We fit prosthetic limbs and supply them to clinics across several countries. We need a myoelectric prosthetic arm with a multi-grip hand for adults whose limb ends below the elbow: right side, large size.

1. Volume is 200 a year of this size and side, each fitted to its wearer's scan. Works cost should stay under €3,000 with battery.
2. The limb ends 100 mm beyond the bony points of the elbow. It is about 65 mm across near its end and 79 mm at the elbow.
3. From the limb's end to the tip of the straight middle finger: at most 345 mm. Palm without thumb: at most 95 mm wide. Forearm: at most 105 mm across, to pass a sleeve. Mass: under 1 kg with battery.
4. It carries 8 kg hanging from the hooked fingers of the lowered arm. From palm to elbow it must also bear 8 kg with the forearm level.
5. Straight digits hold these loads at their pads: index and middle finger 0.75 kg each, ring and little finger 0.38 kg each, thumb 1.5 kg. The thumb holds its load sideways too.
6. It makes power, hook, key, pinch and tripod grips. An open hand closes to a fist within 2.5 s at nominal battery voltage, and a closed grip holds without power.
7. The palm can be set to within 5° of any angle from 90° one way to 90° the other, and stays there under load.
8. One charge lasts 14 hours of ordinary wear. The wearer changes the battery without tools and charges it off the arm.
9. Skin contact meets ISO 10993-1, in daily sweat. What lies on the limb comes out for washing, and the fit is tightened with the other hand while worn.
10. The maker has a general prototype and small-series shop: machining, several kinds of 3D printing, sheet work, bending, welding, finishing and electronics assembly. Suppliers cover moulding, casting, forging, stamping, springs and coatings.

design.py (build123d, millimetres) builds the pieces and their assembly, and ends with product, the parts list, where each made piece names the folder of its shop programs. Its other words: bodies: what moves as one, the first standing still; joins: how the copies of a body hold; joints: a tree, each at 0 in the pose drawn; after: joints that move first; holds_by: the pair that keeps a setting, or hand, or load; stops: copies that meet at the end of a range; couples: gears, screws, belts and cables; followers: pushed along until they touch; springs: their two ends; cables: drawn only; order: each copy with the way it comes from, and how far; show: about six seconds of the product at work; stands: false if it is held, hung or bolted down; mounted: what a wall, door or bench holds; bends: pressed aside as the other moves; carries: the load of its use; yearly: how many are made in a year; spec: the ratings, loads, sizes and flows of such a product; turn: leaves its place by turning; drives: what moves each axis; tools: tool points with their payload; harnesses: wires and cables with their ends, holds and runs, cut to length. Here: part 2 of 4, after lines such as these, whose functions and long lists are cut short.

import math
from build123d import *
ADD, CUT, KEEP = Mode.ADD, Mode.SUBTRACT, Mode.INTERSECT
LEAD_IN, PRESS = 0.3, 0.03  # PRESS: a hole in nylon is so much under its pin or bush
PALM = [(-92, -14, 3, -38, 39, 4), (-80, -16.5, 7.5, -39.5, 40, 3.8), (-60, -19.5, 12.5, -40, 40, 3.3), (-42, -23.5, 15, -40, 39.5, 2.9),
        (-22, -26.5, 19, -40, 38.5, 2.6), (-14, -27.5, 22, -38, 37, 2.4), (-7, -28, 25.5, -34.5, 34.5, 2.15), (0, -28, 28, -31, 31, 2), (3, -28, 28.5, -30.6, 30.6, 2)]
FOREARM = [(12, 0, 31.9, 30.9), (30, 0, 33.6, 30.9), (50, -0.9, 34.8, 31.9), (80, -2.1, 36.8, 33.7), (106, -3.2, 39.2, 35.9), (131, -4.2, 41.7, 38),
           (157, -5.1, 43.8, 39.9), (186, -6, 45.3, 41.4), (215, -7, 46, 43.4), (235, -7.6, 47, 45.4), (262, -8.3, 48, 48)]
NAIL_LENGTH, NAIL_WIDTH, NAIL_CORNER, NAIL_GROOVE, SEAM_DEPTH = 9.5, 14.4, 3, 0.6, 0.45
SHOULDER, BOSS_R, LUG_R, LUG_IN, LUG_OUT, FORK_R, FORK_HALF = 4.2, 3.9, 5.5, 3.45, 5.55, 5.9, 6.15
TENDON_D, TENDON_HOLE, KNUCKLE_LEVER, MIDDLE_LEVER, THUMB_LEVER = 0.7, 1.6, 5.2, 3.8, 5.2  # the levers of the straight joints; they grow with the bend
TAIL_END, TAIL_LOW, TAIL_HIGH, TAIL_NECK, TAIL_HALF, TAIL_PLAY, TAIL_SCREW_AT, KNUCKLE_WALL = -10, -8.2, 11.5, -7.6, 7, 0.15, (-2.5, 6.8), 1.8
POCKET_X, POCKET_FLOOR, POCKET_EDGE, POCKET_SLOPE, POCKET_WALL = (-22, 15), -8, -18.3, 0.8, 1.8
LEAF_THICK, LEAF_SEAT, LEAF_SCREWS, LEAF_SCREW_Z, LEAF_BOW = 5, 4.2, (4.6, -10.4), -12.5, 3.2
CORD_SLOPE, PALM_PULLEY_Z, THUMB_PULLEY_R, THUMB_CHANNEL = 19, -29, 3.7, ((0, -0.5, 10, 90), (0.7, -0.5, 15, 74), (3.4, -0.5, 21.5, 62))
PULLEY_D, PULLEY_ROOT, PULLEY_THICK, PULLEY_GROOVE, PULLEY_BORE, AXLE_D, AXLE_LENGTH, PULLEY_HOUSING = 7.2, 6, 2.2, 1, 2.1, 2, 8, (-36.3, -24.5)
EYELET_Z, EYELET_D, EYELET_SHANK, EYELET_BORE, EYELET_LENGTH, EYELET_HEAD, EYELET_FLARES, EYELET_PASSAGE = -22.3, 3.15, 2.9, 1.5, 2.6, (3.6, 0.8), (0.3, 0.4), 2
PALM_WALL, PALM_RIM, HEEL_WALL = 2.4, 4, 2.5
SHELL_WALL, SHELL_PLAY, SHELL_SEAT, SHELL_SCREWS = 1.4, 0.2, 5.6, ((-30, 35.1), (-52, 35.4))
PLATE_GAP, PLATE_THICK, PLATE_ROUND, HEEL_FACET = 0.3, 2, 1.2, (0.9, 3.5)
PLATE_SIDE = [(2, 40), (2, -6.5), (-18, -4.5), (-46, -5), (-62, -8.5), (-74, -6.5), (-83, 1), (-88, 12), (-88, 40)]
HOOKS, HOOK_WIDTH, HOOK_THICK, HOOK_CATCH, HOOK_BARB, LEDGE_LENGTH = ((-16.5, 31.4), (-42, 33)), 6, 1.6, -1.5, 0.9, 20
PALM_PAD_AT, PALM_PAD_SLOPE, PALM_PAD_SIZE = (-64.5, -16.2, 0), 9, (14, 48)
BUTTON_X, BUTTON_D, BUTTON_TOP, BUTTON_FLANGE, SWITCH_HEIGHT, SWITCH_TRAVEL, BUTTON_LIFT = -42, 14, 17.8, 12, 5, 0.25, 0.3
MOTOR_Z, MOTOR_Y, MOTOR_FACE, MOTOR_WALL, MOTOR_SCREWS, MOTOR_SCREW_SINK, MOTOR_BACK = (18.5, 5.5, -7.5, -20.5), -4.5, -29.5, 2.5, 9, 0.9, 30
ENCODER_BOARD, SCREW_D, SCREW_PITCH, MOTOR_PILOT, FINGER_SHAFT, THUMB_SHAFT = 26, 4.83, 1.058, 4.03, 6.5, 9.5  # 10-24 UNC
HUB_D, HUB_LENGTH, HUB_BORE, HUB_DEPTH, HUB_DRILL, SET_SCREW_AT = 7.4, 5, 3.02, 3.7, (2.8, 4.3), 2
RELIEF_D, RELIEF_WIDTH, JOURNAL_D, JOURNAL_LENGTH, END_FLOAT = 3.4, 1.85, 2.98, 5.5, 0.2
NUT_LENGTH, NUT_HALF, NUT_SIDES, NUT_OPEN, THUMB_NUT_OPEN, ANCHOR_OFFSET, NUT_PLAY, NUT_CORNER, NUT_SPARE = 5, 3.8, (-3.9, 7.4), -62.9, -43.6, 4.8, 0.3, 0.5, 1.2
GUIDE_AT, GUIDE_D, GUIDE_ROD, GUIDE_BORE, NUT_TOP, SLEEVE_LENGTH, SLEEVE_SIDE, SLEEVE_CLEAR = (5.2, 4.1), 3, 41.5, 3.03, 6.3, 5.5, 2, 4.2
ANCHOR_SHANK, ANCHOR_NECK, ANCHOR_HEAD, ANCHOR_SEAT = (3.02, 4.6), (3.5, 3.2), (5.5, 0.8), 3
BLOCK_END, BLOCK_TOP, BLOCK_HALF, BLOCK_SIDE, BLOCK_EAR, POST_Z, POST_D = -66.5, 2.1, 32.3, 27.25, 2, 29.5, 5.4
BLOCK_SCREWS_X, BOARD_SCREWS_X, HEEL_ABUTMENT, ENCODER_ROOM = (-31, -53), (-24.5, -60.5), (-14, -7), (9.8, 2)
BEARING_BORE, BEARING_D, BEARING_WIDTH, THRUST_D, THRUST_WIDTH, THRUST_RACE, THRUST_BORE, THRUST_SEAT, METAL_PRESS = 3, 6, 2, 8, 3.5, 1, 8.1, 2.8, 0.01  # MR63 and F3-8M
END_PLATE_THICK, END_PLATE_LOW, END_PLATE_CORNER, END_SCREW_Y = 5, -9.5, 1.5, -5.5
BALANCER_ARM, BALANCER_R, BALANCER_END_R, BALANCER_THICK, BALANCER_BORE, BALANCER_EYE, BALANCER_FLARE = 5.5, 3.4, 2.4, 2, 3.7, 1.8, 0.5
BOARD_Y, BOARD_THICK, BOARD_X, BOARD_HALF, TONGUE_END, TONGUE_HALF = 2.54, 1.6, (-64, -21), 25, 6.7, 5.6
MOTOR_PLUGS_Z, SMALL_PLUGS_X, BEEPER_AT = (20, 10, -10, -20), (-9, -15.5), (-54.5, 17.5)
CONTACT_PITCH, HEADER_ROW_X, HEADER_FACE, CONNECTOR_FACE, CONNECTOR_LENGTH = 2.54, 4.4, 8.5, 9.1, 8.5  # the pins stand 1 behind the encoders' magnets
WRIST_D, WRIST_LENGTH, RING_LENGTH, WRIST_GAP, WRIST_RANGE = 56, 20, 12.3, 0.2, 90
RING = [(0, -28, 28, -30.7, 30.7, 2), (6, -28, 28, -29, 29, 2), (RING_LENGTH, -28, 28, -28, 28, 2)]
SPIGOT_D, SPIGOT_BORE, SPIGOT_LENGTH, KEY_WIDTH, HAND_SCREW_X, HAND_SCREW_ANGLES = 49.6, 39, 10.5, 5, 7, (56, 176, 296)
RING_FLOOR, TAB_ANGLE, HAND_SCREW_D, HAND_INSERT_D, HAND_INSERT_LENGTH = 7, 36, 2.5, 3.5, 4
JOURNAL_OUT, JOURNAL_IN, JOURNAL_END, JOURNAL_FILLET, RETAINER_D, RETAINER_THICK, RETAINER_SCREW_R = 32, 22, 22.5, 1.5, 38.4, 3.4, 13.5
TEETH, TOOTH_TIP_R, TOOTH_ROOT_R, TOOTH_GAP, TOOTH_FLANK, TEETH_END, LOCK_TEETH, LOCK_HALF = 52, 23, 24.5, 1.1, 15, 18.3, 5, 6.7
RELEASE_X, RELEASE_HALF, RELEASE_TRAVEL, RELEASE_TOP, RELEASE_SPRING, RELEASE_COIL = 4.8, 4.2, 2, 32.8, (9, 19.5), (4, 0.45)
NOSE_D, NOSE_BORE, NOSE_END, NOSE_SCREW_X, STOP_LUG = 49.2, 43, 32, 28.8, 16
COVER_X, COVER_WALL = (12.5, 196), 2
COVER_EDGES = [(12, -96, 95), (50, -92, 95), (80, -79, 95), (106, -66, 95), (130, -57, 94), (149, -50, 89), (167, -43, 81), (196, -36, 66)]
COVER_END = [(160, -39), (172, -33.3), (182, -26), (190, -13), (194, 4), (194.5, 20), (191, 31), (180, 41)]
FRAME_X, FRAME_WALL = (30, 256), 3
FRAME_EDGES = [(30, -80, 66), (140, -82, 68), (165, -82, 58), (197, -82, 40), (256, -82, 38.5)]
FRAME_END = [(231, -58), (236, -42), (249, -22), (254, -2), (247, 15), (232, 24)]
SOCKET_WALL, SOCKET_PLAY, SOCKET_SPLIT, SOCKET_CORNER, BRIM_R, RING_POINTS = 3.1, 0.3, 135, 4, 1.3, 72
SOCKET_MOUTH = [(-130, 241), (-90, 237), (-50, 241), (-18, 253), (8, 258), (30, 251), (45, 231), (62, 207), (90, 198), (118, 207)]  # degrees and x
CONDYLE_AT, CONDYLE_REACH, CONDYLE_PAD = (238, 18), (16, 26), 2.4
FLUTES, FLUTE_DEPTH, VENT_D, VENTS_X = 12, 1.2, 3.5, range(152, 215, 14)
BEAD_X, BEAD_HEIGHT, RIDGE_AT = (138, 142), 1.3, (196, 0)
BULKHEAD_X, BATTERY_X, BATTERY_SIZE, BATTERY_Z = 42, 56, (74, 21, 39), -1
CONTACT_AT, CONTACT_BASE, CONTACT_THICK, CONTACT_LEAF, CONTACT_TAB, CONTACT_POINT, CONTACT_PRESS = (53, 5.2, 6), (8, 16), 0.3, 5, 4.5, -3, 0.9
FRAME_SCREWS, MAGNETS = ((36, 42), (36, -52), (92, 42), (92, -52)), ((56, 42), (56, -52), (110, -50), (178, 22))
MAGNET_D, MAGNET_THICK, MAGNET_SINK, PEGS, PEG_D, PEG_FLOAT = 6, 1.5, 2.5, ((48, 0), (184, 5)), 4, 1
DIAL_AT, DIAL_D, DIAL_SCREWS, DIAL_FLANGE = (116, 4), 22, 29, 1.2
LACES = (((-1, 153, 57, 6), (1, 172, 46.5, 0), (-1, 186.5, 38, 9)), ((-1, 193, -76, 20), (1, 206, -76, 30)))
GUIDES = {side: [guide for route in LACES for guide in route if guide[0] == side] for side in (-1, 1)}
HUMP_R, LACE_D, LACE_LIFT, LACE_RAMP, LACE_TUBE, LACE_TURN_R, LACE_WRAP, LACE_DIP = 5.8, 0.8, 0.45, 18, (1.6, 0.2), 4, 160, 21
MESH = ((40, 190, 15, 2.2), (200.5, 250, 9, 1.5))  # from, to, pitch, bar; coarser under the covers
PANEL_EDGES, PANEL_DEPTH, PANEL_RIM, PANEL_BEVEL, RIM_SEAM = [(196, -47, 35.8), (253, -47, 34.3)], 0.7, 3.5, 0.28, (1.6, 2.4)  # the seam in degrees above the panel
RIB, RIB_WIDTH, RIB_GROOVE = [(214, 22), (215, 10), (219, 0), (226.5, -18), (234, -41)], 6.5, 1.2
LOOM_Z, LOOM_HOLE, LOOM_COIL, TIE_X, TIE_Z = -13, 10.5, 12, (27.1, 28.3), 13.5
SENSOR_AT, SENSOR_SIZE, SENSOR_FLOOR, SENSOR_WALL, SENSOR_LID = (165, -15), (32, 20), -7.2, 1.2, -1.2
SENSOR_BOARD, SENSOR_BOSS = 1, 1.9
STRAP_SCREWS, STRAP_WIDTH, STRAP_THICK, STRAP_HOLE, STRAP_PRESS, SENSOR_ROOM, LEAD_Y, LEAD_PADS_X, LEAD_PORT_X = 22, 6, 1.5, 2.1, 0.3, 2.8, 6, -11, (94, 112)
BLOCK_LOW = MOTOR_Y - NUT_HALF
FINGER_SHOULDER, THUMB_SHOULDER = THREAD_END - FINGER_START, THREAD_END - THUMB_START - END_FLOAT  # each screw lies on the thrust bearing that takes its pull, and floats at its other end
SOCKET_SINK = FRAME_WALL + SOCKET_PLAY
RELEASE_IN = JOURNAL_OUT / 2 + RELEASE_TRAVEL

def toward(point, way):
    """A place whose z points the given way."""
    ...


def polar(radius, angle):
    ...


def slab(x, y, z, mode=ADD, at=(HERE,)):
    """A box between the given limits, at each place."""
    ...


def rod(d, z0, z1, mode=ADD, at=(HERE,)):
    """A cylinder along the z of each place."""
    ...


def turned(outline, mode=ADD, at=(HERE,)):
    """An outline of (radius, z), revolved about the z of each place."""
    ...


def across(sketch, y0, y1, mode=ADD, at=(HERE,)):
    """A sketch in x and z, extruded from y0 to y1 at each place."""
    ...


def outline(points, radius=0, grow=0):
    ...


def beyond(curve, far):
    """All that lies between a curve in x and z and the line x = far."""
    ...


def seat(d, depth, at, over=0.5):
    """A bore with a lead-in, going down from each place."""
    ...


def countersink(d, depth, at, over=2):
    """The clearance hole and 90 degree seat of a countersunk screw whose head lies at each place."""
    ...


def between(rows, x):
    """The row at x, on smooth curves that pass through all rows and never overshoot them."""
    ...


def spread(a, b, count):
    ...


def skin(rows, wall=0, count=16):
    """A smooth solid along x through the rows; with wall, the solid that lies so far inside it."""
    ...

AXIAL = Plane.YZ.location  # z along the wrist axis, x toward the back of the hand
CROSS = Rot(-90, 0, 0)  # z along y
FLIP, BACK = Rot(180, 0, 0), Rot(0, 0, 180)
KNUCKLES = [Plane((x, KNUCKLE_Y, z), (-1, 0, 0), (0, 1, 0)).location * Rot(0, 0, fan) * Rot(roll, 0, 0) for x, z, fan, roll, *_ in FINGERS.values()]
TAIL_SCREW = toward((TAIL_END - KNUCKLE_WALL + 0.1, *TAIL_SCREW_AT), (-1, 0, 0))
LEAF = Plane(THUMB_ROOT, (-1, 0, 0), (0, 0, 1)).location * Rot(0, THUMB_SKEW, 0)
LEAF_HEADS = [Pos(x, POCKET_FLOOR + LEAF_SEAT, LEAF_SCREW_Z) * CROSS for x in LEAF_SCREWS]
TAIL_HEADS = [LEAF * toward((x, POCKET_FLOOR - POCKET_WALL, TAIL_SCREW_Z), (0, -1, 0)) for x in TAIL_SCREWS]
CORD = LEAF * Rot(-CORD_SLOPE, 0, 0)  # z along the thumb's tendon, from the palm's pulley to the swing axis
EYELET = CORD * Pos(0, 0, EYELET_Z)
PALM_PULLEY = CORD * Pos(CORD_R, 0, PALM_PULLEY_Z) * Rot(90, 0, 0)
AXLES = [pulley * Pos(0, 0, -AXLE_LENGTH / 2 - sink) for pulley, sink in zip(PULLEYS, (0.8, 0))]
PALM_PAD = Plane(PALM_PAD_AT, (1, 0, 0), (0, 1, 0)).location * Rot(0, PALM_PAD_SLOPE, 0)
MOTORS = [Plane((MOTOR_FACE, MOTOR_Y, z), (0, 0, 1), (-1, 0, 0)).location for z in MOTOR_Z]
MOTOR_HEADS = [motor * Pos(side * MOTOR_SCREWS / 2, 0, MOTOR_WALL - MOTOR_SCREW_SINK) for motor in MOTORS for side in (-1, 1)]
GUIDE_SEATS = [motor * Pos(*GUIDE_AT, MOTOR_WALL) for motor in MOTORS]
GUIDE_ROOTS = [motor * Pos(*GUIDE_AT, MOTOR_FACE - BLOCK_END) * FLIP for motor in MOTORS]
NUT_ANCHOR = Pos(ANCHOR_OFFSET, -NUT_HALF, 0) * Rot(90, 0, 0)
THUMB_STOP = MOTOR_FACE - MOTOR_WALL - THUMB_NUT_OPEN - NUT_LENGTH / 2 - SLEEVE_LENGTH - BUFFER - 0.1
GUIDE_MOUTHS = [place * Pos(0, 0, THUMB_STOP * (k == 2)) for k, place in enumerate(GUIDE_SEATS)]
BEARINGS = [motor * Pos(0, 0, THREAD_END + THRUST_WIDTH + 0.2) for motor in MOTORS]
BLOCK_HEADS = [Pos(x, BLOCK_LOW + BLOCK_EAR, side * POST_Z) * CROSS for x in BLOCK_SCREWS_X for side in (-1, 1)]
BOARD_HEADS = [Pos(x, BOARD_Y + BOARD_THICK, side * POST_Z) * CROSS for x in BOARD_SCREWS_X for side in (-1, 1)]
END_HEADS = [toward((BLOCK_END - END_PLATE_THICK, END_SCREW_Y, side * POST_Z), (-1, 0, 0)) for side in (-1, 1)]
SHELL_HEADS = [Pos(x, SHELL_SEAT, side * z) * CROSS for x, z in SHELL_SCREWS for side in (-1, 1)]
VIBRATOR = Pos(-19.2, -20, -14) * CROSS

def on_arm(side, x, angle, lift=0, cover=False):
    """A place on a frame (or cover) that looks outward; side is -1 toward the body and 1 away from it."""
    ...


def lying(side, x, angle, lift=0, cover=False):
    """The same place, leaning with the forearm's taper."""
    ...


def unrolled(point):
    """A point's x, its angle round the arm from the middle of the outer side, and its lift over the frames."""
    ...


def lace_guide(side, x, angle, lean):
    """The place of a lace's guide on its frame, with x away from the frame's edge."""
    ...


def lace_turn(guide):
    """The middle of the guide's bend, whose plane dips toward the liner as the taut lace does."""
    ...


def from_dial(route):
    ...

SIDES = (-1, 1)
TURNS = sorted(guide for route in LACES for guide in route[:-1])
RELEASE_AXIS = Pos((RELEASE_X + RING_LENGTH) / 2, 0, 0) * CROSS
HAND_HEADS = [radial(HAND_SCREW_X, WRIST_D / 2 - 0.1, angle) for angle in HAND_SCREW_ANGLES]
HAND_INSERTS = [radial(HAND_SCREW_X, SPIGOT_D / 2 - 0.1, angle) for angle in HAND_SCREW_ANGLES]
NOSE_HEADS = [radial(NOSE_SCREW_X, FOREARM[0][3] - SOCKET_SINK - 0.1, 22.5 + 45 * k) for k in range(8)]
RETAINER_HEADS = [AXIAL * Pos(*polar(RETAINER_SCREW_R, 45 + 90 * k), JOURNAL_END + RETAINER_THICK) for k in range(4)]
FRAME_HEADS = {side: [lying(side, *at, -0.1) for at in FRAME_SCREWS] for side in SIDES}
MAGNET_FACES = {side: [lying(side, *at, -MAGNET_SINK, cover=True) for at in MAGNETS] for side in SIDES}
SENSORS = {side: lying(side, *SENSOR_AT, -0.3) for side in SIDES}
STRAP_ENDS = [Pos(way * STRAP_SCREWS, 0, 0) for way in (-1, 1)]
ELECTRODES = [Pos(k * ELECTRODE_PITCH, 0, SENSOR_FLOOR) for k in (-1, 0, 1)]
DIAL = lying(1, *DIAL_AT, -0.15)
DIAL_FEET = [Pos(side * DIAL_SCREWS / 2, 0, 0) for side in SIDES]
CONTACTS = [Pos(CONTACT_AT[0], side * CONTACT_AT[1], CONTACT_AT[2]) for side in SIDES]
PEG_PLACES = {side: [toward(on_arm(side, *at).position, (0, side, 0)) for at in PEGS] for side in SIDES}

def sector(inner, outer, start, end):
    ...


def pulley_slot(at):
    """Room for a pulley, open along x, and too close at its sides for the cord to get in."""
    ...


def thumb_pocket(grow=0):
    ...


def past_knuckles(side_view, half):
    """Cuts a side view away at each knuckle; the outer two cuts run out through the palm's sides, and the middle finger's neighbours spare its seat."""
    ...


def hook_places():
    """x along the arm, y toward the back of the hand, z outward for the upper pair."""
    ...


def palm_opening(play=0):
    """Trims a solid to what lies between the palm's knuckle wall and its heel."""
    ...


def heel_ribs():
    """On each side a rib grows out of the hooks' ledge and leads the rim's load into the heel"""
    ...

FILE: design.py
def palm_room():
    """The hollow of the palm, open at the back, with all that stands in it left out"""
    under_motors = (-30, MOTOR_Y - 5.3)
    with BuildPart() as room:
        add(skin(PALM, PALM_WALL))
        slab((-100, 10), (PALM_RIM, 40), (-50, 50))
        palm_opening()
        slab((BLOCK_END - END_PLATE_THICK - 0.1, BLOCK_END), (END_PLATE_LOW - 0.2, 40), (0, BLOCK_HALF + 0.2))
        add(thumb_pocket(POCKET_WALL), mode=CUT)
        slab((-PALM_PAD_SIZE[0] / 2 - 1.2, PALM_PAD_SIZE[0] / 2 + 1.2), (-PALM_PAD_SIZE[1] / 2 - 1.2, PALM_PAD_SIZE[1] / 2 + 1.2), (-6, 1.2), CUT, [PALM_PAD])
        rod(POST_D, -30, -BLOCK_EAR, CUT, BLOCK_HEADS)
        # a beam behind the knuckles takes their moments; the bearing plate leans on it, so the tendons' pull goes straight to them
        slab((-90, BLOCK_END - END_PLATE_THICK), (-30, PALM_RIM - 0.2), (-50, 50), CUT)
        slab((MOTOR_FACE + 0.1, MOTOR_FACE + 5), under_motors, (HEEL_ABUTMENT[0], 0), CUT)  # and the motors' wall on this, against the thumb's pull
        slab(PULLEY_HOUSING, under_motors, (HEEL_ABUTMENT[1] + 0.3, 7), CUT)  # housing of the thumb tendon's pulley
        rod(5, -LEAF_SEAT - 4.6, -LEAF_SEAT - 1, CUT, [LEAF * head for head in LEAF_HEADS])
        rod(11, -8, 0, CUT, [VIBRATOR])
        rod(5, -30, PALM_RIM - SHELL_SEAT, CUT, SHELL_HEADS)
        for place, side in hook_places():
            slab((-LEDGE_LENGTH, HOOK_WIDTH / 2), (HOOK_CATCH, PALM_RIM), (side * (HOOK_THICK + 0.2), side * 10), CUT, [place])  # ledges, which also stiffen the rim
        add(heel_ribs(), mode=CUT)
        rod(4.6, 0, 20, ADD, TAIL_HEADS)
    return room.solids().sort_by(SortBy.VOLUME)[-1]


def palm_pad_room(grow):
    with BuildPart() as room:
        with BuildSketch():
            RectangleRounded(PALM_PAD_SIZE[0] + grow, PALM_PAD_SIZE[1] + grow, 5)
        extrude(amount=-6)
    return room.part


def make_palm():
    with BuildPart() as palm:
        add(skin(PALM))
        slab((-86, 0), (-50, 50), (-50, 50), KEEP)
        heel = palm.faces().sort_by(Axis.X)[-1]
        chamfer(heel.edges(), *HEEL_FACET, reference=heel)  # a facet round the heel leaves a groove at the wrist ring
        past_knuckles([(-SHOULDER - 0.6, 30), (-SHOULDER - 0.6, -3.6), (-9.2, -8), (-9.2, -30), (30, -30), (30, 30)], 10.3)
        add(palm_room(), mode=CUT)
        add(thumb_pocket(), mode=CUT)
        add(palm_pad_room(0.3).moved(PALM_PAD), mode=CUT)
        # T-slots for the knuckles, and behind each a window that the tendon passes without touching
        slab((TAIL_END, 0), (-LUG_OUT - TAIL_PLAY, LUG_OUT + TAIL_PLAY), (TAIL_LOW, 30), CUT, KNUCKLES)
        slab((TAIL_END, TAIL_NECK + TAIL_PLAY), (-TAIL_HALF - TAIL_PLAY, TAIL_HALF + TAIL_PLAY), (TAIL_LOW, 30), CUT, KNUCKLES)
        countersink(2, 3, [knuckle * TAIL_SCREW for knuckle in KNUCKLES], 7)
        with BuildSketch(*[Plane(knuckle * Pos(TAIL_END, 0, -KNUCKLE_LEVER)) for knuckle in KNUCKLES]):
            add(outline([(0.5, 1.8), (-8, 4.6), (-8, -4.6), (0.5, -1.8)]))
        extrude(amount=1, both=True, mode=CUT)
        # thumb, actuator block and back shell
        rod(1.6, -LEAF_SEAT - 5, 0, CUT, [LEAF * head for head in LEAF_HEADS])
        rod(2.5, -3, 0, CUT, TAIL_HEADS)
        pulley_slot(PALM_PULLEY)
        rod(AXLE_D - PRESS, -0.5, AXLE_LENGTH + 2, CUT, AXLES[:1])
        turned([(0, 8), (2, 8), (2, 0), (EYELET_D / 2, 0), (EYELET_D / 2, -EYELET_LENGTH - 1), (0, -EYELET_LENGTH - 1)], CUT, [EYELET])
        rod(EYELET_PASSAGE, PALM_PULLEY_Z, EYELET_Z, CUT, [CORD])  # the tendon's way from the pulley to the eyelet
        rod(1.7, -7.2, 0, CUT, BLOCK_HEADS)
        rod(BEARING_D - 0.8, 0, BEARING_WIDTH + 0.6, CUT, BEARINGS)  # the abutments clear the bearings' inner rings
        rod(1.6, -7, 0, CUT, SHELL_HEADS)
        # spigot for the wrist: two keyways, three tabs with inserts, a notch for the release button
        turned([(0, -1), (SPIGOT_D / 2, -1), (SPIGOT_D / 2, SPIGOT_LENGTH - 0.6), (SPIGOT_D / 2 - 0.6, SPIGOT_LENGTH), (0, SPIGOT_LENGTH)], ADD, [AXIAL])
        with BuildSketch(Plane.YZ.offset(RING_FLOOR - 0.3)):
            for angle in HAND_SCREW_ANGLES:
                add(sector(10, 30, angle + TAB_ANGLE / 2, angle + 120 - TAB_ANGLE / 2))
        extrude(amount=SPIGOT_LENGTH, mode=CUT)
        rod(SPIGOT_BORE, -HEEL_WALL - 0.1, 20, CUT, [AXIAL])
        slab((3.5, 20), (-KEY_WIDTH / 2 - 0.15, KEY_WIDTH / 2 + 0.15), (-30, 30), CUT)
        slab((RELEASE_X - 2.2, 20), (0, 30), (-RELEASE_HALF - 2.2, RELEASE_HALF + 2.2), CUT)
        rod(HAND_INSERT_D, -7, 1, CUT, HAND_INSERTS)
        # the outer two encoders reach into the heel, with room to swing the block in
        rod(ENCODER_ROOM[0], -MOTOR_BACK - ENCODER_ROOM[1], -ENCODER_BOARD, CUT, MOTORS[::3])
        slab((-6.4, 6.4), (-5.4, 6.6), (-ENCODER_BOARD - 0.9 - ENCODER_ROOM[1], -ENCODER_BOARD), CUT, MOTORS[::3])
    return palm.part


def make_palm_pad():
    with BuildPart() as pad:
        add(skin(PALM).moved(PALM_PAD.inverse()))
        add(palm_pad_room(0), mode=KEEP)
    return pad.part


def make_back_shell():
    """It closes the palm under the white plate, and holds the button"""
    button = [Pos(BUTTON_X, 0, 0) * CROSS]
    with BuildPart(mode=Mode.PRIVATE) as room:
        add(skin(PALM, SHELL_WALL))
        rod(5.4, -3, 10, CUT, SHELL_HEADS)
        rod(BUTTON_D + 4, BUTTON_FLANGE + BUTTON_LIFT, 30, CUT, button)
    with BuildPart() as shell:
        add(skin(PALM))
        slab((-86, 0), (PALM_RIM, 40), (-50, 50), KEEP)
        palm_opening(SHELL_PLAY)
        add(room.part, mode=CUT)
        countersink(2, 3, SHELL_HEADS, 6)
        rod(BUTTON_D + 0.4, 0, 30, CUT, button)
        for place, side in hook_places():
            slab((-HOOK_WIDTH / 2 - 0.3, HOOK_WIDTH / 2 + 0.3), (0, 30), (-side * 0.6, side * (HOOK_THICK + HOOK_BARB + 0.1)), CUT, [place])
        rod(1, 0, 30, CUT, [Pos(BEEPER_AT[0] + x, 0, BEEPER_AT[1]) * CROSS for x in (-2.2, 0, 2.2)])
    return shell.part


def make_back_plate():
    with BuildPart(mode=Mode.PRIVATE) as room:
        add(skin(PALM, -PLATE_GAP))
        for place, side in hook_places():
            slab((-HOOK_WIDTH / 2, HOOK_WIDTH / 2), (HOOK_CATCH, 30), (0, side * HOOK_THICK), CUT, [place])
    with BuildPart() as plate:
        add(skin(PALM, -PLATE_GAP - PLATE_THICK))
        with BuildSketch():
            add(outline(PLATE_SIDE, 4))
        extrude(amount=50, both=True, mode=KEEP)
        fillet(plate.faces().filter_by(GeomType.BSPLINE).sort_by(SortBy.AREA)[-1].edges(), PLATE_ROUND)
        add(room.part, mode=CUT)
        for place, side in hook_places():  # ramps both ways: the plate pulls off with about 25 N
            with BuildSketch(Plane(place * AXIAL)):
                add(outline([(PALM_RIM, 0), (PALM_RIM, side * HOOK_THICK), (HOOK_CATCH, side * HOOK_THICK), (HOOK_CATCH - 0.7, side * (HOOK_THICK + HOOK_BARB)),
                             (HOOK_CATCH - 1.2, side * (HOOK_THICK + HOOK_BARB)), (HOOK_CATCH - 3.6, side * 1), (HOOK_CATCH - 3.6, 0)]))
            extrude(amount=HOOK_WIDTH / 2, both=True)
        rod(BUTTON_D + 0.5, 0, 30, CUT, [Pos(BUTTON_X, 0, 0) * CROSS])
    return plate.part


def make_hand_button():
    foot, r = BOARD_Y + BOARD_THICK + SWITCH_HEIGHT, BUTTON_D / 2
    with BuildPart() as button:
        turned([(0, 0), (2.5, 0), (2.5, 0.8), (r + 1.2, BUTTON_FLANGE - foot - 1), (r + 1.2, BUTTON_FLANGE - foot), (r, BUTTON_FLANGE - foot), (r, BUTTON_TOP - foot), (0, BUTTON_TOP - foot)])
        fillet(button.faces().sort_by(Axis.Z)[-1].edges(), 0.8)
    return button.part


# Actuator block

def make_actuator_block():
    front = MOTOR_FACE - MOTOR_WALL
    with BuildPart() as block:
        slab((BLOCK_END, MOTOR_FACE), (BLOCK_LOW, BLOCK_TOP), (-BLOCK_SIDE, BLOCK_SIDE))
        slab((front, MOTOR_FACE), (MOTOR_Y - 5, BLOCK_TOP), (MOTOR_Z[3] - 6, MOTOR_Z[0] + 6))
        slab((front, BOARD_SCREWS_X[0] + 3), (MOTOR_Y + 5.3, BLOCK_TOP), (-BLOCK_SIDE, BLOCK_SIDE))  # a shelf over the gears stiffens the wall
        slab((front, MOTOR_FACE), (MOTOR_Y - 7.5, MOTOR_Y), HEEL_ABUTMENT)
        for side in SIDES:
            rail = (side * (POST_Z - POST_D / 2), side * BLOCK_HALF)
            slab((BLOCK_END, BOARD_SCREWS_X[0] + 3), (BLOCK_LOW, BLOCK_LOW + BLOCK_EAR), rail)
            slab((BOARD_SCREWS_X[0] - 3, BOARD_SCREWS_X[0] + 3), (BLOCK_LOW, BOARD_Y), rail)
            slab((BLOCK_END, BOARD_SCREWS_X[1] + 3), (BLOCK_LOW, BOARD_Y), rail)
        slab((BLOCK_END - 1, front), (-20, 20), (MOTOR_Z[3] + NUT_SIDES[0] - NUT_PLAY, MOTOR_Z[0] + NUT_SIDES[1] + NUT_PLAY), CUT)
        seat(MOTOR_PILOT, MOTOR_WALL + 1, [motor * FLIP for motor in MOTORS])
        rod(4.9, 0, THUMB_STOP, ADD, GUIDE_SEATS[2:3])  # the stop of the thumb's nut
        seat(GUIDE_BORE, MOTOR_WALL + THUMB_STOP + 0.5, GUIDE_MOUTHS)
        countersink(1.6, 4, MOTOR_HEADS, 40)
        with BuildSketch(*[Plane(head) for head in BLOCK_HEADS]):  # slots: the block is pushed against the palm's abutments, then screwed down
            SlotCenterToCenter(1.2, 2.5)
        extrude(amount=-BLOCK_EAR, mode=CUT)
        rod(1.7, -7.2, 0, CUT, BOARD_HEADS)
        rod(1.6, -11, 0, CUT, END_HEADS)
    return block.part


def make_bearing_plate():
    with BuildPart() as plate:
        slab((BLOCK_END - END_PLATE_THICK, BLOCK_END), (END_PLATE_LOW, BLOCK_TOP), (-BLOCK_HALF, BLOCK_HALF))
        fillet(plate.edges().filter_by(Axis.X), END_PLATE_CORNER)
        seats = [toward((BLOCK_END, MOTOR_Y, z), (1, 0, 0)) for z in MOTOR_Z]
        seat(THRUST_BORE, THRUST_SEAT, seats)
        rod(BEARING_D - METAL_PRESS, -10, 0, CUT, seats)
        seat(GUIDE_D - METAL_PRESS, END_PLATE_THICK + 1, GUIDE_ROOTS)
        countersink(2, 6, END_HEADS)
    return plate.part


def lead_screw(shoulder):
    r, end = SCREW_D / 2, shoulder + JOURNAL_LENGTH
    with BuildPart() as screw:
        turned([(0, HUB_DRILL[1]), (HUB_DRILL[0] / 2, HUB_DRILL[1]), (HUB_DRILL[0] / 2, HUB_DEPTH), (HUB_BORE / 2, HUB_DEPTH), (HUB_BORE / 2, LEAD_IN),
                (HUB_BORE / 2 + LEAD_IN, 0), (HUB_D / 2 - LEAD_IN, 0), (HUB_D / 2, LEAD_IN), (HUB_D / 2, HUB_LENGTH),
                (RELIEF_D / 2, HUB_LENGTH), (RELIEF_D / 2, HUB_LENGTH + RELIEF_WIDTH), (r, HUB_LENGTH + RELIEF_WIDTH), (r, shoulder - LEAD_IN), (r - LEAD_IN, shoulder),
                (JOURNAL_D / 2, shoulder), (JOURNAL_D / 2, end - LEAD_IN), (JOURNAL_D / 2 - LEAD_IN, end), (0, end)])  # 10-24 UNC
        rod(2, 0, HUB_D, CUT, [Pos(0, 0, SET_SCREW_AT) * CROSS])  # M2
    return screw.part


def make_lead_screw():
    return lead_screw(FINGER_SHOULDER)


def make_thumb_lead_screw():
    return lead_screw(THUMB_SHOULDER)


def sleeve_edge(stand_off=0):
    """The edge of the nut's sleeve that clears the screw's hub and its set screw, or a line so far off it."""
    c, s = (v / math.hypot(*GUIDE_AT) for v in GUIDE_AT)
    left, right = SLEEVE_SIDE - stand_off, NUT_SIDES[1] + 4
    return [(left, NUT_TOP + 9), *((x, (SLEEVE_CLEAR - stand_off - c * x) / s) for x in (left, right))]


def make_drive_nut():
    """The tendon pulls beside the screw; a long sleeve on the guide rod takes the tilt, and keeps the nut from turning."""
    with BuildPart() as nut:
        slab(NUT_SIDES, (-NUT_HALF, NUT_TOP), (-NUT_LENGTH / 2 - SLEEVE_LENGTH, NUT_LENGTH / 2))
        fillet(nut.edges().filter_by(Axis.Z), NUT_CORNER)
        with BuildSketch(Plane.XY.offset(-NUT_LENGTH / 2)):
            add(outline([*sleeve_edge(), (-10, -10), (-10, 10)]))
        extrude(amount=SLEEVE_LENGTH, dir=(0, 0, -1), mode=CUT)
        rod(SCREW_D, -5, 5, CUT)  # 10-24 UNC
        rod(GUIDE_BORE, -10, 5, CUT, [Pos(*GUIDE_AT, 0)])
        seat(ANCHOR_SEAT, ANCHOR_SHANK[1] + 0.1, [NUT_ANCHOR])
    return nut.part


def make_anchor_pin():
    (shank, depth), (neck, length), (head, thick) = ANCHOR_SHANK, ANCHOR_NECK, ANCHOR_HEAD
    with BuildPart() as pin:
        turned([(0, -depth), (shank / 2 - LEAD_IN, -depth), (shank / 2, LEAD_IN - depth), (shank / 2, 0), (neck / 2, 0), (neck / 2, length), (head / 2, length), (head / 2, length + thick), (0, length + thick)])
    return pin.part


def make_pulley():
    with BuildPart() as pulley:
        with BuildSketch(Plane.XZ):
            with Locations((PULLEY_BORE / 2, 0)):
                Rectangle((PULLEY_D - PULLEY_BORE) / 2, PULLEY_THICK, align=(Align.MIN, Align.CENTER))
            with Locations((PULLEY_ROOT / 2 + 2, 0)):
                SlotOverall(4, PULLEY_GROOVE, mode=CUT)
        revolve(axis=Axis.Z)
    return pulley.part


def make_balancer():
    with BuildPart() as bar:
        with BuildSketch():
            SlotCenterToCenter(2 * (BALANCER_ARM + BALANCER_END_R - BALANCER_R), 2 * BALANCER_R)
            Circle(BALANCER_BORE / 2, mode=CUT)
            with GridLocations(2 * BALANCER_ARM, 0, 2, 1):
                Circle(BALANCER_EYE / 2, mode=CUT)
        extrude(amount=BALANCER_THICK)
        chamfer(bar.edges().filter_by(GeomType.CIRCLE).group_by(SortBy.RADIUS)[0], BALANCER_FLARE)
    return bar.part


def main_board_outline():
    (far, near), ear = BOARD_X, POST_Z + 2.9
    half = [(TONGUE_END, TONGUE_HALF), (near, TONGUE_HALF), (near, ear), (near - 7, ear), (near - 7, BOARD_HALF), (far + 7, BOARD_HALF), (far + 7, ear), (far, ear)]
    return half + [(x, -y) for x, y in reversed(half)]


def header_holes():
    return [(HEADER_ROW_X - row * CONTACT_PITCH, (column - 1.5) * CONTACT_PITCH) for column in range(4) for row in range(2)]

def make_main_board():
    with BuildPart() as board:
        with BuildSketch():
            add(outline(main_board_outline(), 1))
            with Locations(*[(x, side * POST_Z) for x in BOARD_SCREWS_X for side in SIDES]):
                Circle(1.25, mode=CUT)
            with Locations(*header_holes()):
                Circle(0.5, mode=CUT)
        extrude(amount=BOARD_THICK)
    return board.part


# Wrist: the ring turns with the hand, the housing is fast to the socket

def tooth_gaps(count, play=0):
    """So many of the housing's tooth gaps, about the back of the wrist; with play, the teeth that fit them."""
    inner, outer, narrow = TOOTH_TIP_R - 0.9, TOOTH_ROOT_R - play, TOOTH_GAP / 2 - play
    wide = narrow + (outer - inner) * math.tan(math.radians(TOOTH_FLANK))
    with BuildSketch() as gaps:
        for k in range(count):
            add(outline([(inner, -wide), (outer, -narrow), (outer, narrow), (inner, wide)]), rotation=(k - count // 2) * 360 / TEETH)
    return gaps.sketch


def make_wrist_ring():
    floor, bore = RING_FLOOR, SPIGOT_D / 2 + 0.15
    with BuildPart() as ring:
        add(skin(RING, count=4))
        turned([(0, -1), (bore + 0.5, -1), (bore + 0.5, 0), (bore, 0.5), (bore, floor), (0, floor)], CUT, [AXIAL])
        turned([(JOURNAL_IN / 2, floor), (JOURNAL_OUT / 2, floor), (JOURNAL_OUT / 2, JOURNAL_END - 0.4), (JOURNAL_OUT / 2 - 0.4, JOURNAL_END), (JOURNAL_IN / 2, JOURNAL_END)], ADD, [AXIAL])
        fillet(ring.edges().filter_by(GeomType.CIRCLE).filter_by_position(Axis.X, RING_LENGTH - 0.1, RING_LENGTH + 0.1), JOURNAL_FILLET)
        with BuildSketch(Plane.YZ):  # pockets for the spigot's tabs
            for angle in HAND_SCREW_ANGLES:
                add(sector(SPIGOT_BORE / 2 - 0.3, bore, angle - TAB_ANGLE / 2 - 1, angle + TAB_ANGLE / 2 + 1))
        extrude(amount=SPIGOT_LENGTH + 0.3, mode=CUT)
        for side in SIDES:  # keys
            slab((4, floor), (-KEY_WIDTH / 2, KEY_WIDTH / 2), (side * SPIGOT_BORE / 2, side * (bore + 1)))
        slab((RELEASE_X - 1.8, floor), (0, bore + 1), (-RELEASE_HALF - 1.8, RELEASE_HALF + 1.8))
        slab((CONNECTOR_FACE + 1, CONNECTOR_FACE + CONNECTOR_LENGTH + 1.2), (-CONTACT_PITCH - 1.6, CONTACT_PITCH + 1.6), (-2 * CONTACT_PITCH - 1.6, 2 * CONTACT_PITCH + 1.6))
        slab((0, CONNECTOR_FACE + 1), (-3.6, 6), (-6.3, 6.3), CUT)
        slab((0, CONNECTOR_FACE + CONNECTOR_LENGTH), (-CONTACT_PITCH - 0.15, CONTACT_PITCH + 0.15), (-2 * CONTACT_PITCH - 0.15, 2 * CONTACT_PITCH + 0.15), CUT)
        slab((0, JOURNAL_END), (-2.1, 2.1), (-4.6, 4.6), CUT)
        slab((RELEASE_X - 0.25, RING_LENGTH + 1), (JOURNAL_OUT / 2 + 0.05, 40), (-RELEASE_HALF - 0.25, RELEASE_HALF + 0.25), CUT)
        slab((RING_LENGTH, JOURNAL_END), (JOURNAL_OUT / 2 + 0.05, 40), (-LOCK_HALF - 0.3, LOCK_HALF + 0.3), CUT)
        rod(4.6, RELEASE_SPRING[0], 20, CUT, [RELEASE_AXIS])
        rod(2, -11, 0, CUT, RETAINER_HEADS)
        rod(ENCODER_ROOM[0] + 0.4, -MOTOR_BACK - ENCODER_ROOM[1], -ENCODER_BOARD, CUT, MOTORS[3:])  # clears the outermost encoder's magnet
        countersink(HAND_SCREW_D, 4, HAND_HEADS)
    return ring.part


def make_wrist_button():
    with BuildPart() as button:
        slab((RELEASE_X, RING_LENGTH - 0.1), (RELEASE_IN, RELEASE_TOP), (-RELEASE_HALF, RELEASE_HALF))
        fillet(button.faces().sort_by(Axis.Y)[-1].edges(), 1.2)
        slab((RING_LENGTH - 1, RING_LENGTH + 1), (RELEASE_IN, TOOTH_TIP_R - 0.7), (-RELEASE_HALF, RELEASE_HALF))
        with BuildSketch(Plane.YZ.offset(RING_LENGTH + WRIST_GAP)):  # one tooth alone bears the rated 2.2 N m with 28 MPa
            Circle(TOOTH_TIP_R - 0.25)
            with Locations((RELEASE_IN + 10, 0)):
                Rectangle(20, 2 * LOCK_HALF, mode=KEEP)
            add(tooth_gaps(LOCK_TEETH, 0.1))
        extrude(amount=TEETH_END - RING_LENGTH - 2 * WRIST_GAP)
        rod(4.4, 0, RELEASE_SPRING[1], CUT, [RELEASE_AXIS])
        slab((0, RELEASE_AXIS.position.X), (0, RELEASE_SPRING[1]), (-2.2, 2.2), CUT)
    return button.part


def make_button_spring():
    with BuildPart() as spring:
        rod(RELEASE_COIL[0], 0, RELEASE_SPRING[1] - RELEASE_SPRING[0])
        rod(RELEASE_COIL[0] - 2 * RELEASE_COIL[1], 0, 20, CUT)
    return spring.part


def make_wrist_housing():
    face, back, bore = RING_LENGTH + WRIST_GAP, JOURNAL_END - 0.1, JOURNAL_OUT / 2 + 0.15
    with BuildPart() as housing:
        turned([(TOOTH_TIP_R, face), (WRIST_D / 2, face), (WRIST_D / 2, WRIST_LENGTH), (NOSE_D / 2, WRIST_LENGTH), (NOSE_D / 2, NOSE_END - 0.6), (NOSE_D / 2 - 0.6, NOSE_END),
                (NOSE_BORE / 2, NOSE_END), (NOSE_BORE / 2, back), (bore, back), (bore, TEETH_END + 0.4), (bore + 0.4, TEETH_END), (TOOTH_TIP_R, TEETH_END)], ADD, [AXIAL])
        extrude(Plane.YZ * tooth_gaps(TEETH), amount=TEETH_END, dir=(1, 0, 0), mode=CUT)
        stop = WRIST_RANGE + STOP_LUG / 2
        extrude(Plane.YZ.offset(back) * sector(RETAINER_D / 2 + 0.3, NOSE_BORE / 2 + 0.5, stop, 360 - stop), amount=RETAINER_THICK, dir=(1, 0, 0))
        rod(5, -8, -5, ADD, NOSE_HEADS)
        rod(2, -9, 0, CUT, NOSE_HEADS)
    return housing.part


def make_wrist_retainer():
    with BuildPart() as retainer:
        with BuildSketch(Plane.YZ.offset(JOURNAL_END)):
            Circle(RETAINER_D / 2)
            add(sector(JOURNAL_OUT / 2, NOSE_BORE / 2 - 0.3, -STOP_LUG / 2, STOP_LUG / 2))
            Circle(JOURNAL_IN / 2 - 2.5, mode=CUT)
        extrude(amount=RETAINER_THICK)
        countersink(2.5, 4, RETAINER_HEADS)
        slab((JOURNAL_END, TIE_X[1]), (-3.5, 3.5), (TIE_Z - 1.3, TIE_Z + 1.3))  # bridge for the loom's tie
        slab((JOURNAL_END + RETAINER_THICK, TIE_X[0]), (-1.7, 1.7), (0, 20), CUT)
    return retainer.part


# Forearm

def stations(x0, x1):
    return spread(x0, x1, max(round((x1 - x0) / 14), 1) + 1)


def barrel(x0, x1, lift, fall=0):
    """The forearm as a solid, so far outside the frames' face; it may fall away toward the elbow."""
    return Solid.make_loft([Wire.make_circle(radius + lift - fall * (x - x0), Plane((x, 0, centre), (0, 0, -1), (1, 0, 0))) for x in stations(x0, x1) for centre, _, radius in [between(FOREARM, x)]])


def side_shell(side, span, edges, wall, cover=False, top=0):
    """One side of the forearm as a shell between its lower and upper edge."""
    wires = []
    for x in stations(*span):
        outer, inner = ([on_arm(side, x, angle, lift, cover).position for angle in spread(*between(edges, x), 15)] for lift in (top, -wall))
        wires.append(Wire([Edge.make_spline(outer, parameters=list(range(15))), Edge.make_line(outer[-1], inner[-1]),
                           Edge.make_spline(inner[::-1], parameters=list(range(15))), Edge.make_line(inner[0], outer[0])]))
    return Solid.make_loft(wires)


def cover(side):
    with BuildPart() as shell:
        add(side_shell(side, COVER_X, COVER_EDGES, COVER_WALL, cover=True))
        fillet(shell.faces().sort_by(Axis.X)[0].edges().sort_by(SortBy.LENGTH)[-1], PLATE_ROUND)
        across(beyond(COVER_END, 220), -60, 60, CUT)
        turned([(0, -2.7), (PEG_D / 2 - 0.5, -2.7), (PEG_D / 2, -1.7), (PEG_D / 2, 2.4), (0, 2.4)], ADD, PEG_PLACES[side])  # pegs keep the cover from sliding off its magnets
        span = (SENSOR_AT[0] - STRAP_SCREWS - 3.5, SENSOR_AT[0] + STRAP_SCREWS - 4)
        add(side_shell(side, span, [(x, SENSOR_AT[1] - 16, SENSOR_AT[1] + 16) for x in span], 0, top=SENSOR_ROOM), mode=CUT)  # room for the sensor to give
        slab((0, 220), (side * 0.15, -side * 20), (-60, 60), CUT)
        rod(MAGNET_D + 3, 0, 1.2, ADD, MAGNET_FACES[side])
        rod(MAGNET_D + 0.3, -1, MAGNET_THICK, CUT, MAGNET_FACES[side])
        if side > 0:
            rod(DIAL_D + 2, -5, 15, CUT, [DIAL])
            slab((-DIAL_SCREWS / 2 - 4, DIAL_SCREWS / 2 + 4), (-4, 4), (0, DIAL_FLANGE + 0.7), CUT, [DIAL])
    return shell.part


def make_inner_cover():
    return cover(-1)


def make_outer_cover():
    return cover(1)


def lead_angle(side):
    """Where a sensor's lead runs along its frame."""
    return SENSOR_AT[1] - side * math.degrees(LEAD_Y / between(FOREARM, SENSOR_AT[0])[2])


def lead_port(side):
    x0, x1 = LEAD_PORT_X
    slab((0, x1 - x0), (-2, 2), (-9, 3), CUT, [on_arm(side, x0, lead_angle(side))])


def mesh_holes(side, x0, x1, pitch, bar):
    """Triangular openings between x0 and x1, clear of the frame's rim and of all that it carries."""
    radius = between(FOREARM, (x0 + x1) / 2)[2]
    arc, rise = lambda angle: math.radians(angle) * radius, pitch * math.sqrt(3) / 2
    solid = [(x, arc(a), 5.5, 5.5) for x, a in FRAME_SCREWS + MAGNETS + PEGS] + [(x, arc(a), 9, 6.5) for _, x, a, _ in GUIDES[side]]
    solid += [(SENSOR_AT[0], arc(SENSOR_AT[1]), STRAP_SCREWS + 5, SENSOR_SIZE[1] / 2 + 2.5), (122, arc(lead_angle(side)), 32, 4), (sum(BEAD_X) / 2, 0, 3.5, 99), (160, arc(-70), 45, 16),
              (230, arc(PANEL_EDGES[0][1]) - 19.5, 32, 20)]
    solid += [(DIAL_AT[0], arc(DIAL_AT[1]), DIAL_SCREWS / 2 + 4, DIAL_D / 2 + 1), (132, arc(60), 5, 7)] * (side > 0)
    corner, holes = pitch / math.sqrt(3) - bar, []
    tool = Solid.extrude(Face(Wire.make_polygon([(*polar(corner, 120 * k), -FRAME_WALL - 2) for k in range(3)])), (0, 0, FRAME_WALL + 4))
    for row in range(int((x1 - x0) / rise)):
        for k in range(-20, 20):
            turn = 180 * ((row + k) % 2)
            x, s = x0 + rise * (row + (2 if turn else 1) / 3), k * pitch / 2
            spots = [(x + u, s + v) for n in range(6) for u, v in [polar(corner / (1 + n % 2), turn + 60 * n)]]
            inside = all(arc(between(FRAME_EDGES, u)[0]) + 3.5 < v < arc(between(FRAME_EDGES, u)[1]) - 3.8
                         and u < between([(z, end) for end, z in FRAME_END], on_arm(side, u, math.degrees(v / radius)).position.Z)[0] - 4 for u, v in spots)
            if inside and not any(abs(u - a) < w and abs(v - b) < h for u, v in spots for a, b, w, h in solid):
                holes.append(tool.moved(on_arm(side, x, math.degrees(s / radius)) * Rot(0, 0, turn)))
    return holes


def lace_hump(guide):
    """A dome with a square face toward the gap between the frames; in it lies the tunnel for a guide's tube, or the seat of the lace's knot."""
    high, turn, face = 2.8 if guide == LACES[1][0] else 1.75, lace_turn(guide), polar(LACE_TURN_R, LACE_WRAP / 2)[0]
    r, crown = (HUMP_R ** 2 + high ** 2) / (2 * high), Pos(-0.8, 0, 0)
    with BuildPart(mode=Mode.PRIVATE) as dome:
        with Locations(crown * Pos(0, 0, high - r)):
            Sphere(r, rotation=(0, 90, 0))
        rod(2 * HUMP_R + 1.8, 0.2 - FRAME_WALL, r, KEEP, [crown])
        slab((-r, face), (-r, r), (-r, r), CUT, [lace_guide(*guide).inverse() * turn])
    add(dome.part.moved(lace_guide(*guide)))
    extrude(turn * outline([(face, HUMP_R), (face - 11, HUMP_R + 5), (face - 11, -HUMP_R - 5), (face, -HUMP_R)]), amount=7, both=True, mode=CUT)
    if guide in TURNS:
        with Locations(turn * BACK):
            Torus(LACE_TURN_R, LACE_TUBE[0] / 2 + 0.1, mode=CUT)
    else:
        turned([(0, 0), (0.6, 0), (0.6, LACE_TURN_R - 0.5), (1.2, LACE_TURN_R - 0.5), (1.2, 9), (0, 9)], CUT, [turn * AXIAL])


def lace_ramp(route):
    """A groove that leads the lace from the dial over the frame's edge on a radius of about 20"""
    way, sections = from_dial(route), []
    for place, ahead in zip(way, way[1:]):
        if -2.4 < unrolled(ahead.position)[2] < LACE_LIFT - 0.02:
            step = (place.inverse() * ahead).position
            sections.append(place * Rot(0, 0, math.degrees(math.atan2(step.Y, step.X))))
    groove = Wire.make_polygon([(0, -0.7, -LACE_LIFT - 0.05), (0, 0.7, -LACE_LIFT - 0.05), (0, 0.7, 4), (0, -0.7, 4)])
    add(Solid.make_loft([groove.moved(place) for place in sections]), mode=CUT)


def make_lace_guide():
    with BuildPart() as tube:
        with BuildSketch(Plane.XZ.rotated((0, 0, -LACE_WRAP / 2))):
            with Locations((LACE_TURN_R, 0)):
                Circle(LACE_TUBE[0] / 2)
                Circle(LACE_TUBE[0] / 2 - LACE_TUBE[1], mode=CUT)
        revolve(axis=Axis.Z, revolution_arc=LACE_WRAP)
    return tube.part


def along_rib(width):
    return beyond([(x - width / 2, z) for x, z in RIB], 270) - beyond([(x + width / 2, z) for x, z in RIB], 280)


def frame(side):
    sensor, (long, wide), span = SENSORS[side], SENSOR_SIZE, [row[0] for row in PANEL_EDGES]
    with BuildPart() as shell:
        add(side_shell(side, FRAME_X, FRAME_EDGES, FRAME_WALL))
        across(beyond(FRAME_END, 280), -60, 60, CUT)
        with BuildPart(mode=CUT):  # the mesh at the elbow lies sunk behind a bevel, and a seam runs along its upper rim
            add(side_shell(side, span, PANEL_EDGES, PANEL_DEPTH, top=1))
            add(side_shell(side, span, [(x, high + RIM_SEAM[0], high + RIM_SEAM[1]) for x, _, high in PANEL_EDGES], SEAM_DEPTH, top=1))
            add(barrel(span[0] - 1, span[0] + 5, PANEL_BEVEL + 0.15, PANEL_BEVEL), mode=CUT)
            across(beyond([(x - PANEL_RIM, z) for x, z in FRAME_END], 280), -60, 60, CUT)
        rod(PEG_D + 0.3, -5, 2, CUT, PEG_PLACES[side][:1])
        with BuildSketch(Plane(PEG_PLACES[side][1].position, (1, 0, 0), (0, side, 0))):  # the cover's far peg floats along the arm
            SlotCenterToCenter(PEG_FLOAT, PEG_D + 0.3)
        extrude(amount=5, both=True, mode=CUT)
        slab((-1.7, 1.7), (-8.6, 8.6), (-6, BEAD_HEIGHT - FRAME_WALL - 0.3), CUT, [lying(side, *RIDGE_AT)])
        rod(MAGNET_D + 3, -2, 0, ADD, MAGNET_FACES[side])
        rod(MAGNET_D + 0.3, -MAGNET_THICK, 1, CUT, MAGNET_FACES[side])
        countersink(2.5, 5, FRAME_HEADS[side])
        for guide in GUIDES[side]:
            lace_hump(guide)
        add(barrel(BEAD_X[0] - 0.2, BEAD_X[1] + 0.2, BEAD_HEIGHT - FRAME_WALL), mode=CUT)
        # sensor window, with seats for the sensor's ears and the strap
        slab((-long / 2 - 0.3, long / 2 + 0.3), (-wide / 2 - 0.3, wide / 2 + 0.3), (-9, 3), CUT, [sensor])
        slab((-STRAP_SCREWS - 3.3, STRAP_SCREWS + 3.3), (-STRAP_WIDTH / 2 - 0.3, STRAP_WIDTH / 2 + 0.3), (0, 3), CUT, [sensor])
        slab((-long / 2 - 2.8, long / 2 + 2.8), (-2.7, 2.7), (SENSOR_LID, 3), CUT, [sensor])
        rod(6, -3.2, -1, ADD, [sensor * end for end in STRAP_ENDS])
        rod(3, -5, 1, CUT, [sensor * end for end in STRAP_ENDS])
        # channel for the sensor's lead
        add(Solid.make_loft([Wire.make_polygon([(0, -1.3, -1.8), (0, 1.3, -1.8), (0, 1.3, 2), (0, -1.3, 2)]).moved(on_arm(side, x, lead_angle(side)))
                             for x in stations(LEAD_PORT_X[1] - 2, SENSOR_AT[0] - long / 2 + 2)]), mode=CUT)
        slab((-long / 2 - 6, 0), (LEAD_Y - 1.5, LEAD_Y + 1.5), (-9, 3), CUT, [sensor])
        lead_port(side)
        if side > 0:
            rod(DIAL_D - 2, -2.6, 0, ADD, [DIAL])
            slab((-DIAL_SCREWS / 2 - 3.3, DIAL_SCREWS / 2 + 3.3), (-DIAL_D / 2, DIAL_D / 2), (0, 3), CUT, [DIAL])
            rod(3, -5, 1, CUT, [DIAL * foot for foot in DIAL_FEET])
            for route in LACES:
                lace_ramp(route)
        add([hole for panel in MESH for hole in mesh_holes(side, *panel)], mode=CUT)
        over_rib = lambda wall, top, margin: side_shell(side, (RIB[0][0] - 6, RIB[-1][0] + 6), [(x, low - margin, high + margin) for x, low, high in PANEL_EDGES], wall, top=top)
        with BuildPart():  # a curved rib with a groove runs aslant over the mesh
            add(over_rib(FRAME_WALL - 0.3, -0.15, 1))
            across(along_rib(RIB_WIDTH), -60, 60, KEEP)
            with BuildPart(mode=CUT):
                add(over_rib(SEAM_DEPTH + 0.1, 1, 2))
                across(along_rib(RIB_GROOVE), -60, 60, KEEP)
    return shell.part


def make_inner_frame():
    return frame(-1)


def make_outer_frame():
    return frame(1)


def make_wrist_socket():
    long, wide, high = BATTERY_SIZE
    bay = (BATTERY_X - 0.6, BATTERY_X + long)  # the contacts push the pack against the far wall
    with BuildPart(mode=Mode.PRIVATE) as room:
        add(barrel(WRIST_LENGTH - 1, bay[1], -SOCKET_SINK - SOCKET_WALL))
        slab((BULKHEAD_X, BULKHEAD_X + 2), (-50, 50), (-50, 50), CUT)
        slab((bay[0] - 2, bay[1] + 1), (-wide / 2 - 2.3, wide / 2 + 2.3), (-50, BATTERY_Z - 6), CUT)  # battery cradle, and its end wall with the contacts
        slab((CONTACT_AT[0] - 2.2, bay[0]), (-wide / 2 - 2.3, wide / 2 + 2.3), (-50, CONTACT_AT[2] + CONTACT_BASE[1] / 2 + 1), CUT)
        rod(6.5, -10.3, 0, CUT, FRAME_HEADS[-1] + FRAME_HEADS[1])
    with BuildPart() as socket:
        add(barrel(WRIST_LENGTH, SOCKET_SPLIT, -SOCKET_SINK))
        for x, _ in FRAME_SCREWS[::2]:  # lands, on which the screws clamp the frames
            add(barrel(x - 3.5, x + 3.5, -FRAME_WALL - 0.08))
        add(room.part, mode=CUT)
        seat(NOSE_D + 0.3, NOSE_END - WRIST_LENGTH + 0.5, [toward((WRIST_LENGTH, 0, 0), (-1, 0, 0))])
        slab((BULKHEAD_X + 3, bay[1]), (-wide / 2 - 0.5, wide / 2 + 0.5), (15, 50), CUT)
        slab((BULKHEAD_X + 2, BATTERY_X + 23), (-12, 12), (15, 50), CUT)  # the way to the contacts' tabs and the sensors' plugs
        with BuildSketch(Plane.YZ.offset(bay[0])):
            with Locations((0, BATTERY_Z + 10)):
                SlotOverall(high + 20, wide + 0.5, rotation=90)
        extrude(amount=bay[1] - bay[0], mode=CUT)
        for side in SIDES:  # two arms snap over the pack's shoulders, and hold it with about 14 N
            with BuildSketch(Plane.YZ.offset(BATTERY_X + long / 2)):
                add(outline([(side * (wide / 2 + y), BATTERY_Z + z) for y, z in ((0.25, -7), (2.3, -7), (1.7, 16), (0.6, 16), (-0.8, 13.9), (-0.8, 13.2), (0.25, 10.9))]))
            extrude(amount=14, both=True)
            lead_port(side)
        for x, width, floor in (((-0.15, CONTACT_THICK + 0.15), CONTACT_BASE[0] + 0.4, 0), ((0, 3), CONTACT_LEAF + 0.8, 0), ((-3, 0), 2.8, 9)):  # the contacts slide down into slots
            slab(x, (-width / 2, width / 2), (floor - CONTACT_BASE[1] / 2, 10), CUT, CONTACTS)
        rod(LOOM_HOLE, BULKHEAD_X - 1, BULKHEAD_X + 3, CUT, [Pos(0, 0, LOOM_Z) * AXIAL])
        for x, half in (((-3.6, 1), 1.3), ((-4.6, -3.6), 2.3)):  # hammer-head tongue for the loom's tie
            slab(x, (-half, half), (-1.6, 0), ADD, [Pos(BULKHEAD_X, 0, LOOM_Z - LOOM_HOLE / 2 - 0.1)])
        countersink(2.5, 4, NOSE_HEADS)
        rod(2, -11, 0, CUT, FRAME_HEADS[-1] + FRAME_HEADS[1])
    return socket.part


def liner_ring(share, sink, past=0, fluted=0, padded=0):
    """A curve round the liner at a share of the way from its end to its mouth, so far under its outer face."""
    points = []
    for angle in range(-90, 270, 360 // RING_POINTS):
        up = min(angle, 180 - angle)
        x = SOCKET_SPLIT + 0.2 + share * (between(SOCKET_MOUTH, up)[0] - BRIM_R - SOCKET_SPLIT) + past
        off = min(math.hypot((x - CONDYLE_AT[0]) / CONDYLE_REACH[0], (up - CONDYLE_AT[1]) / CONDYLE_REACH[1]), 1)
        depth = sink + fluted * FLUTE_DEPTH * polar(1, FLUTES * angle / 2)[1] ** 4 + padded * CONDYLE_PAD * polar(1, 90 * off)[0] ** 2
        points.append(on_arm(1, x, angle, -SOCKET_SINK - depth).position)
    return Wire([Edge.make_spline(points, periodic=True, parameters=list(range(len(points) + 1)))])


def liner_brim(start, end):
    return [liner_ring(1, BRIM_R - c, s) for angle in spread(start, end, 4) for c, s in [polar(BRIM_R, angle)]]


def liner_bore():
    """The rings of the inside: half of the round brim, the bore with its flare and a pad above each side of the elbow, and the round end."""
    past = SOCKET_WALL + SOCKET_CORNER
    return [liner_brim(90, 180), [liner_ring(1, 2 * BRIM_R), *(liner_ring(share, SOCKET_WALL, past * (1 - share), padded=1) for share in spread(1, 0, 17)[1:])],
            [liner_ring(0, past - c, past - s) for angle in spread(0, 90, 4) for c, s in [polar(SOCKET_CORNER, angle)]]]


def sewn(bands):
    """The solid inside bands of rings, which follow one another and begin and end flat."""
    return Solid(Shell([Face(bands[0][0]), *(face for band in bands for face in Shell.make_loft(band).faces()), Face(bands[-1][-1])])).fix()


def make_elbow_socket():
    """The soft polyurethane liner; with the lace slack it folds in and pulls out for washing."""
    long, wide = SENSOR_SIZE
    vents = [(side, x, angle) for side in SIDES for x in VENTS_X for angle in (-45, -15, 15, 45) if angle != SENSOR_AT[1] or x > SENSOR_AT[0] + 30]
    with BuildPart() as socket:
        add(sewn([[liner_ring(share, 0, fluted=min(8 * (1 - share), 1)) for share in spread(0, 1, 13)], liner_brim(0, 90), *liner_bore()]))
        with BuildPart():
            add(barrel(*BEAD_X, BEAD_HEIGHT - SOCKET_SINK))
            add(barrel(*BEAD_X, -SOCKET_SINK - FLUTE_DEPTH - 0.6), mode=CUT)
        slab((-1.5, 1.5), (-8, 8), (-5.6, BEAD_HEIGHT - SOCKET_SINK - 0.3), ADD, [lying(side, *RIDGE_AT) for side in SIDES])
        slab((-long / 2 - 0.5, long / 2 + 0.5), (-wide / 2 - 0.5, wide / 2 + 0.5), (-10, 0), CUT, SENSORS.values())
        rod(8.5, -3.5, 0, CUT, [sensor * end for sensor in SENSORS.values() for end in STRAP_ENDS])
        rod(VENT_D, -8, 6, CUT, [toward(on_arm(*vent, -SOCKET_SINK - FLUTE_DEPTH).position, (0, vent[0], 0)) for vent in vents])
    return socket.part


# Muscle sensors, sealed against sweat: studs, lid and lead are bedded in epoxy, the housing is lacquered and the board varnished

def make_sensor_housing():
    with BuildPart() as housing:
        with BuildSketch(Plane.XY.offset(SENSOR_FLOOR)):
            RectangleRounded(*SENSOR_SIZE, 3)
        extrude(amount=SENSOR_LID - SENSOR_FLOOR)
        fillet(housing.faces().sort_by(Axis.Z)[0].edges(), 0.8)
        with BuildSketch(Plane.XY.offset(SENSOR_FLOOR + SENSOR_WALL)):
            RectangleRounded(*(size - 2 * SENSOR_WALL for size in SENSOR_SIZE), 1.8)
        extrude(amount=10, mode=CUT)
        rod(5, 1, SENSOR_BOSS, ADD, ELECTRODES)
        rod(2.3, -1, 3, CUT, ELECTRODES)
        slab((-20, -10), (LEAD_Y - 1.1, LEAD_Y + 1.1), (-3.7, 0), CUT)
    return housing.part


def make_sensor_cover():
    with BuildPart() as lid:
        with BuildSketch():
            RectangleRounded(*SENSOR_SIZE, 3)
            Rectangle(SENSOR_SIZE[0] + 5, 5)  # ears: the strap holds them on their seats until the muscle lifts the sensor
        extrude(amount=SENSOR_LID)
        for side in SIDES:
            slab((-8, 8), (side * (SENSOR_SIZE[1] / 2 - SENSOR_WALL - 1.1), side * (SENSOR_SIZE[1] / 2 - SENSOR_WALL - 0.15)), (SENSOR_LID - 0.9, SENSOR_LID))
        slab((-SENSOR_SIZE[0] / 2, SENSOR_SIZE[0] / 2), (-1, 1), (0, STRAP_PRESS))  # the rubber strap presses on this ridge, so the sensor can rock
    return lid.part


def make_sensor_strap():
    with BuildPart() as strap:
        with BuildSketch():
            SlotCenterToCenter(2 * STRAP_SCREWS, STRAP_WIDTH)
        extrude(amount=STRAP_THICK)
        rod(STRAP_HOLE, 0, STRAP_THICK, CUT, STRAP_ENDS)
    return strap.part


def sensor_board_outline():
    x, y = (size / 2 - SENSOR_WALL - 0.3 for size in SENSOR_SIZE)
    return [(x, y), (-x, y), (-x, -y), (x, -y)]
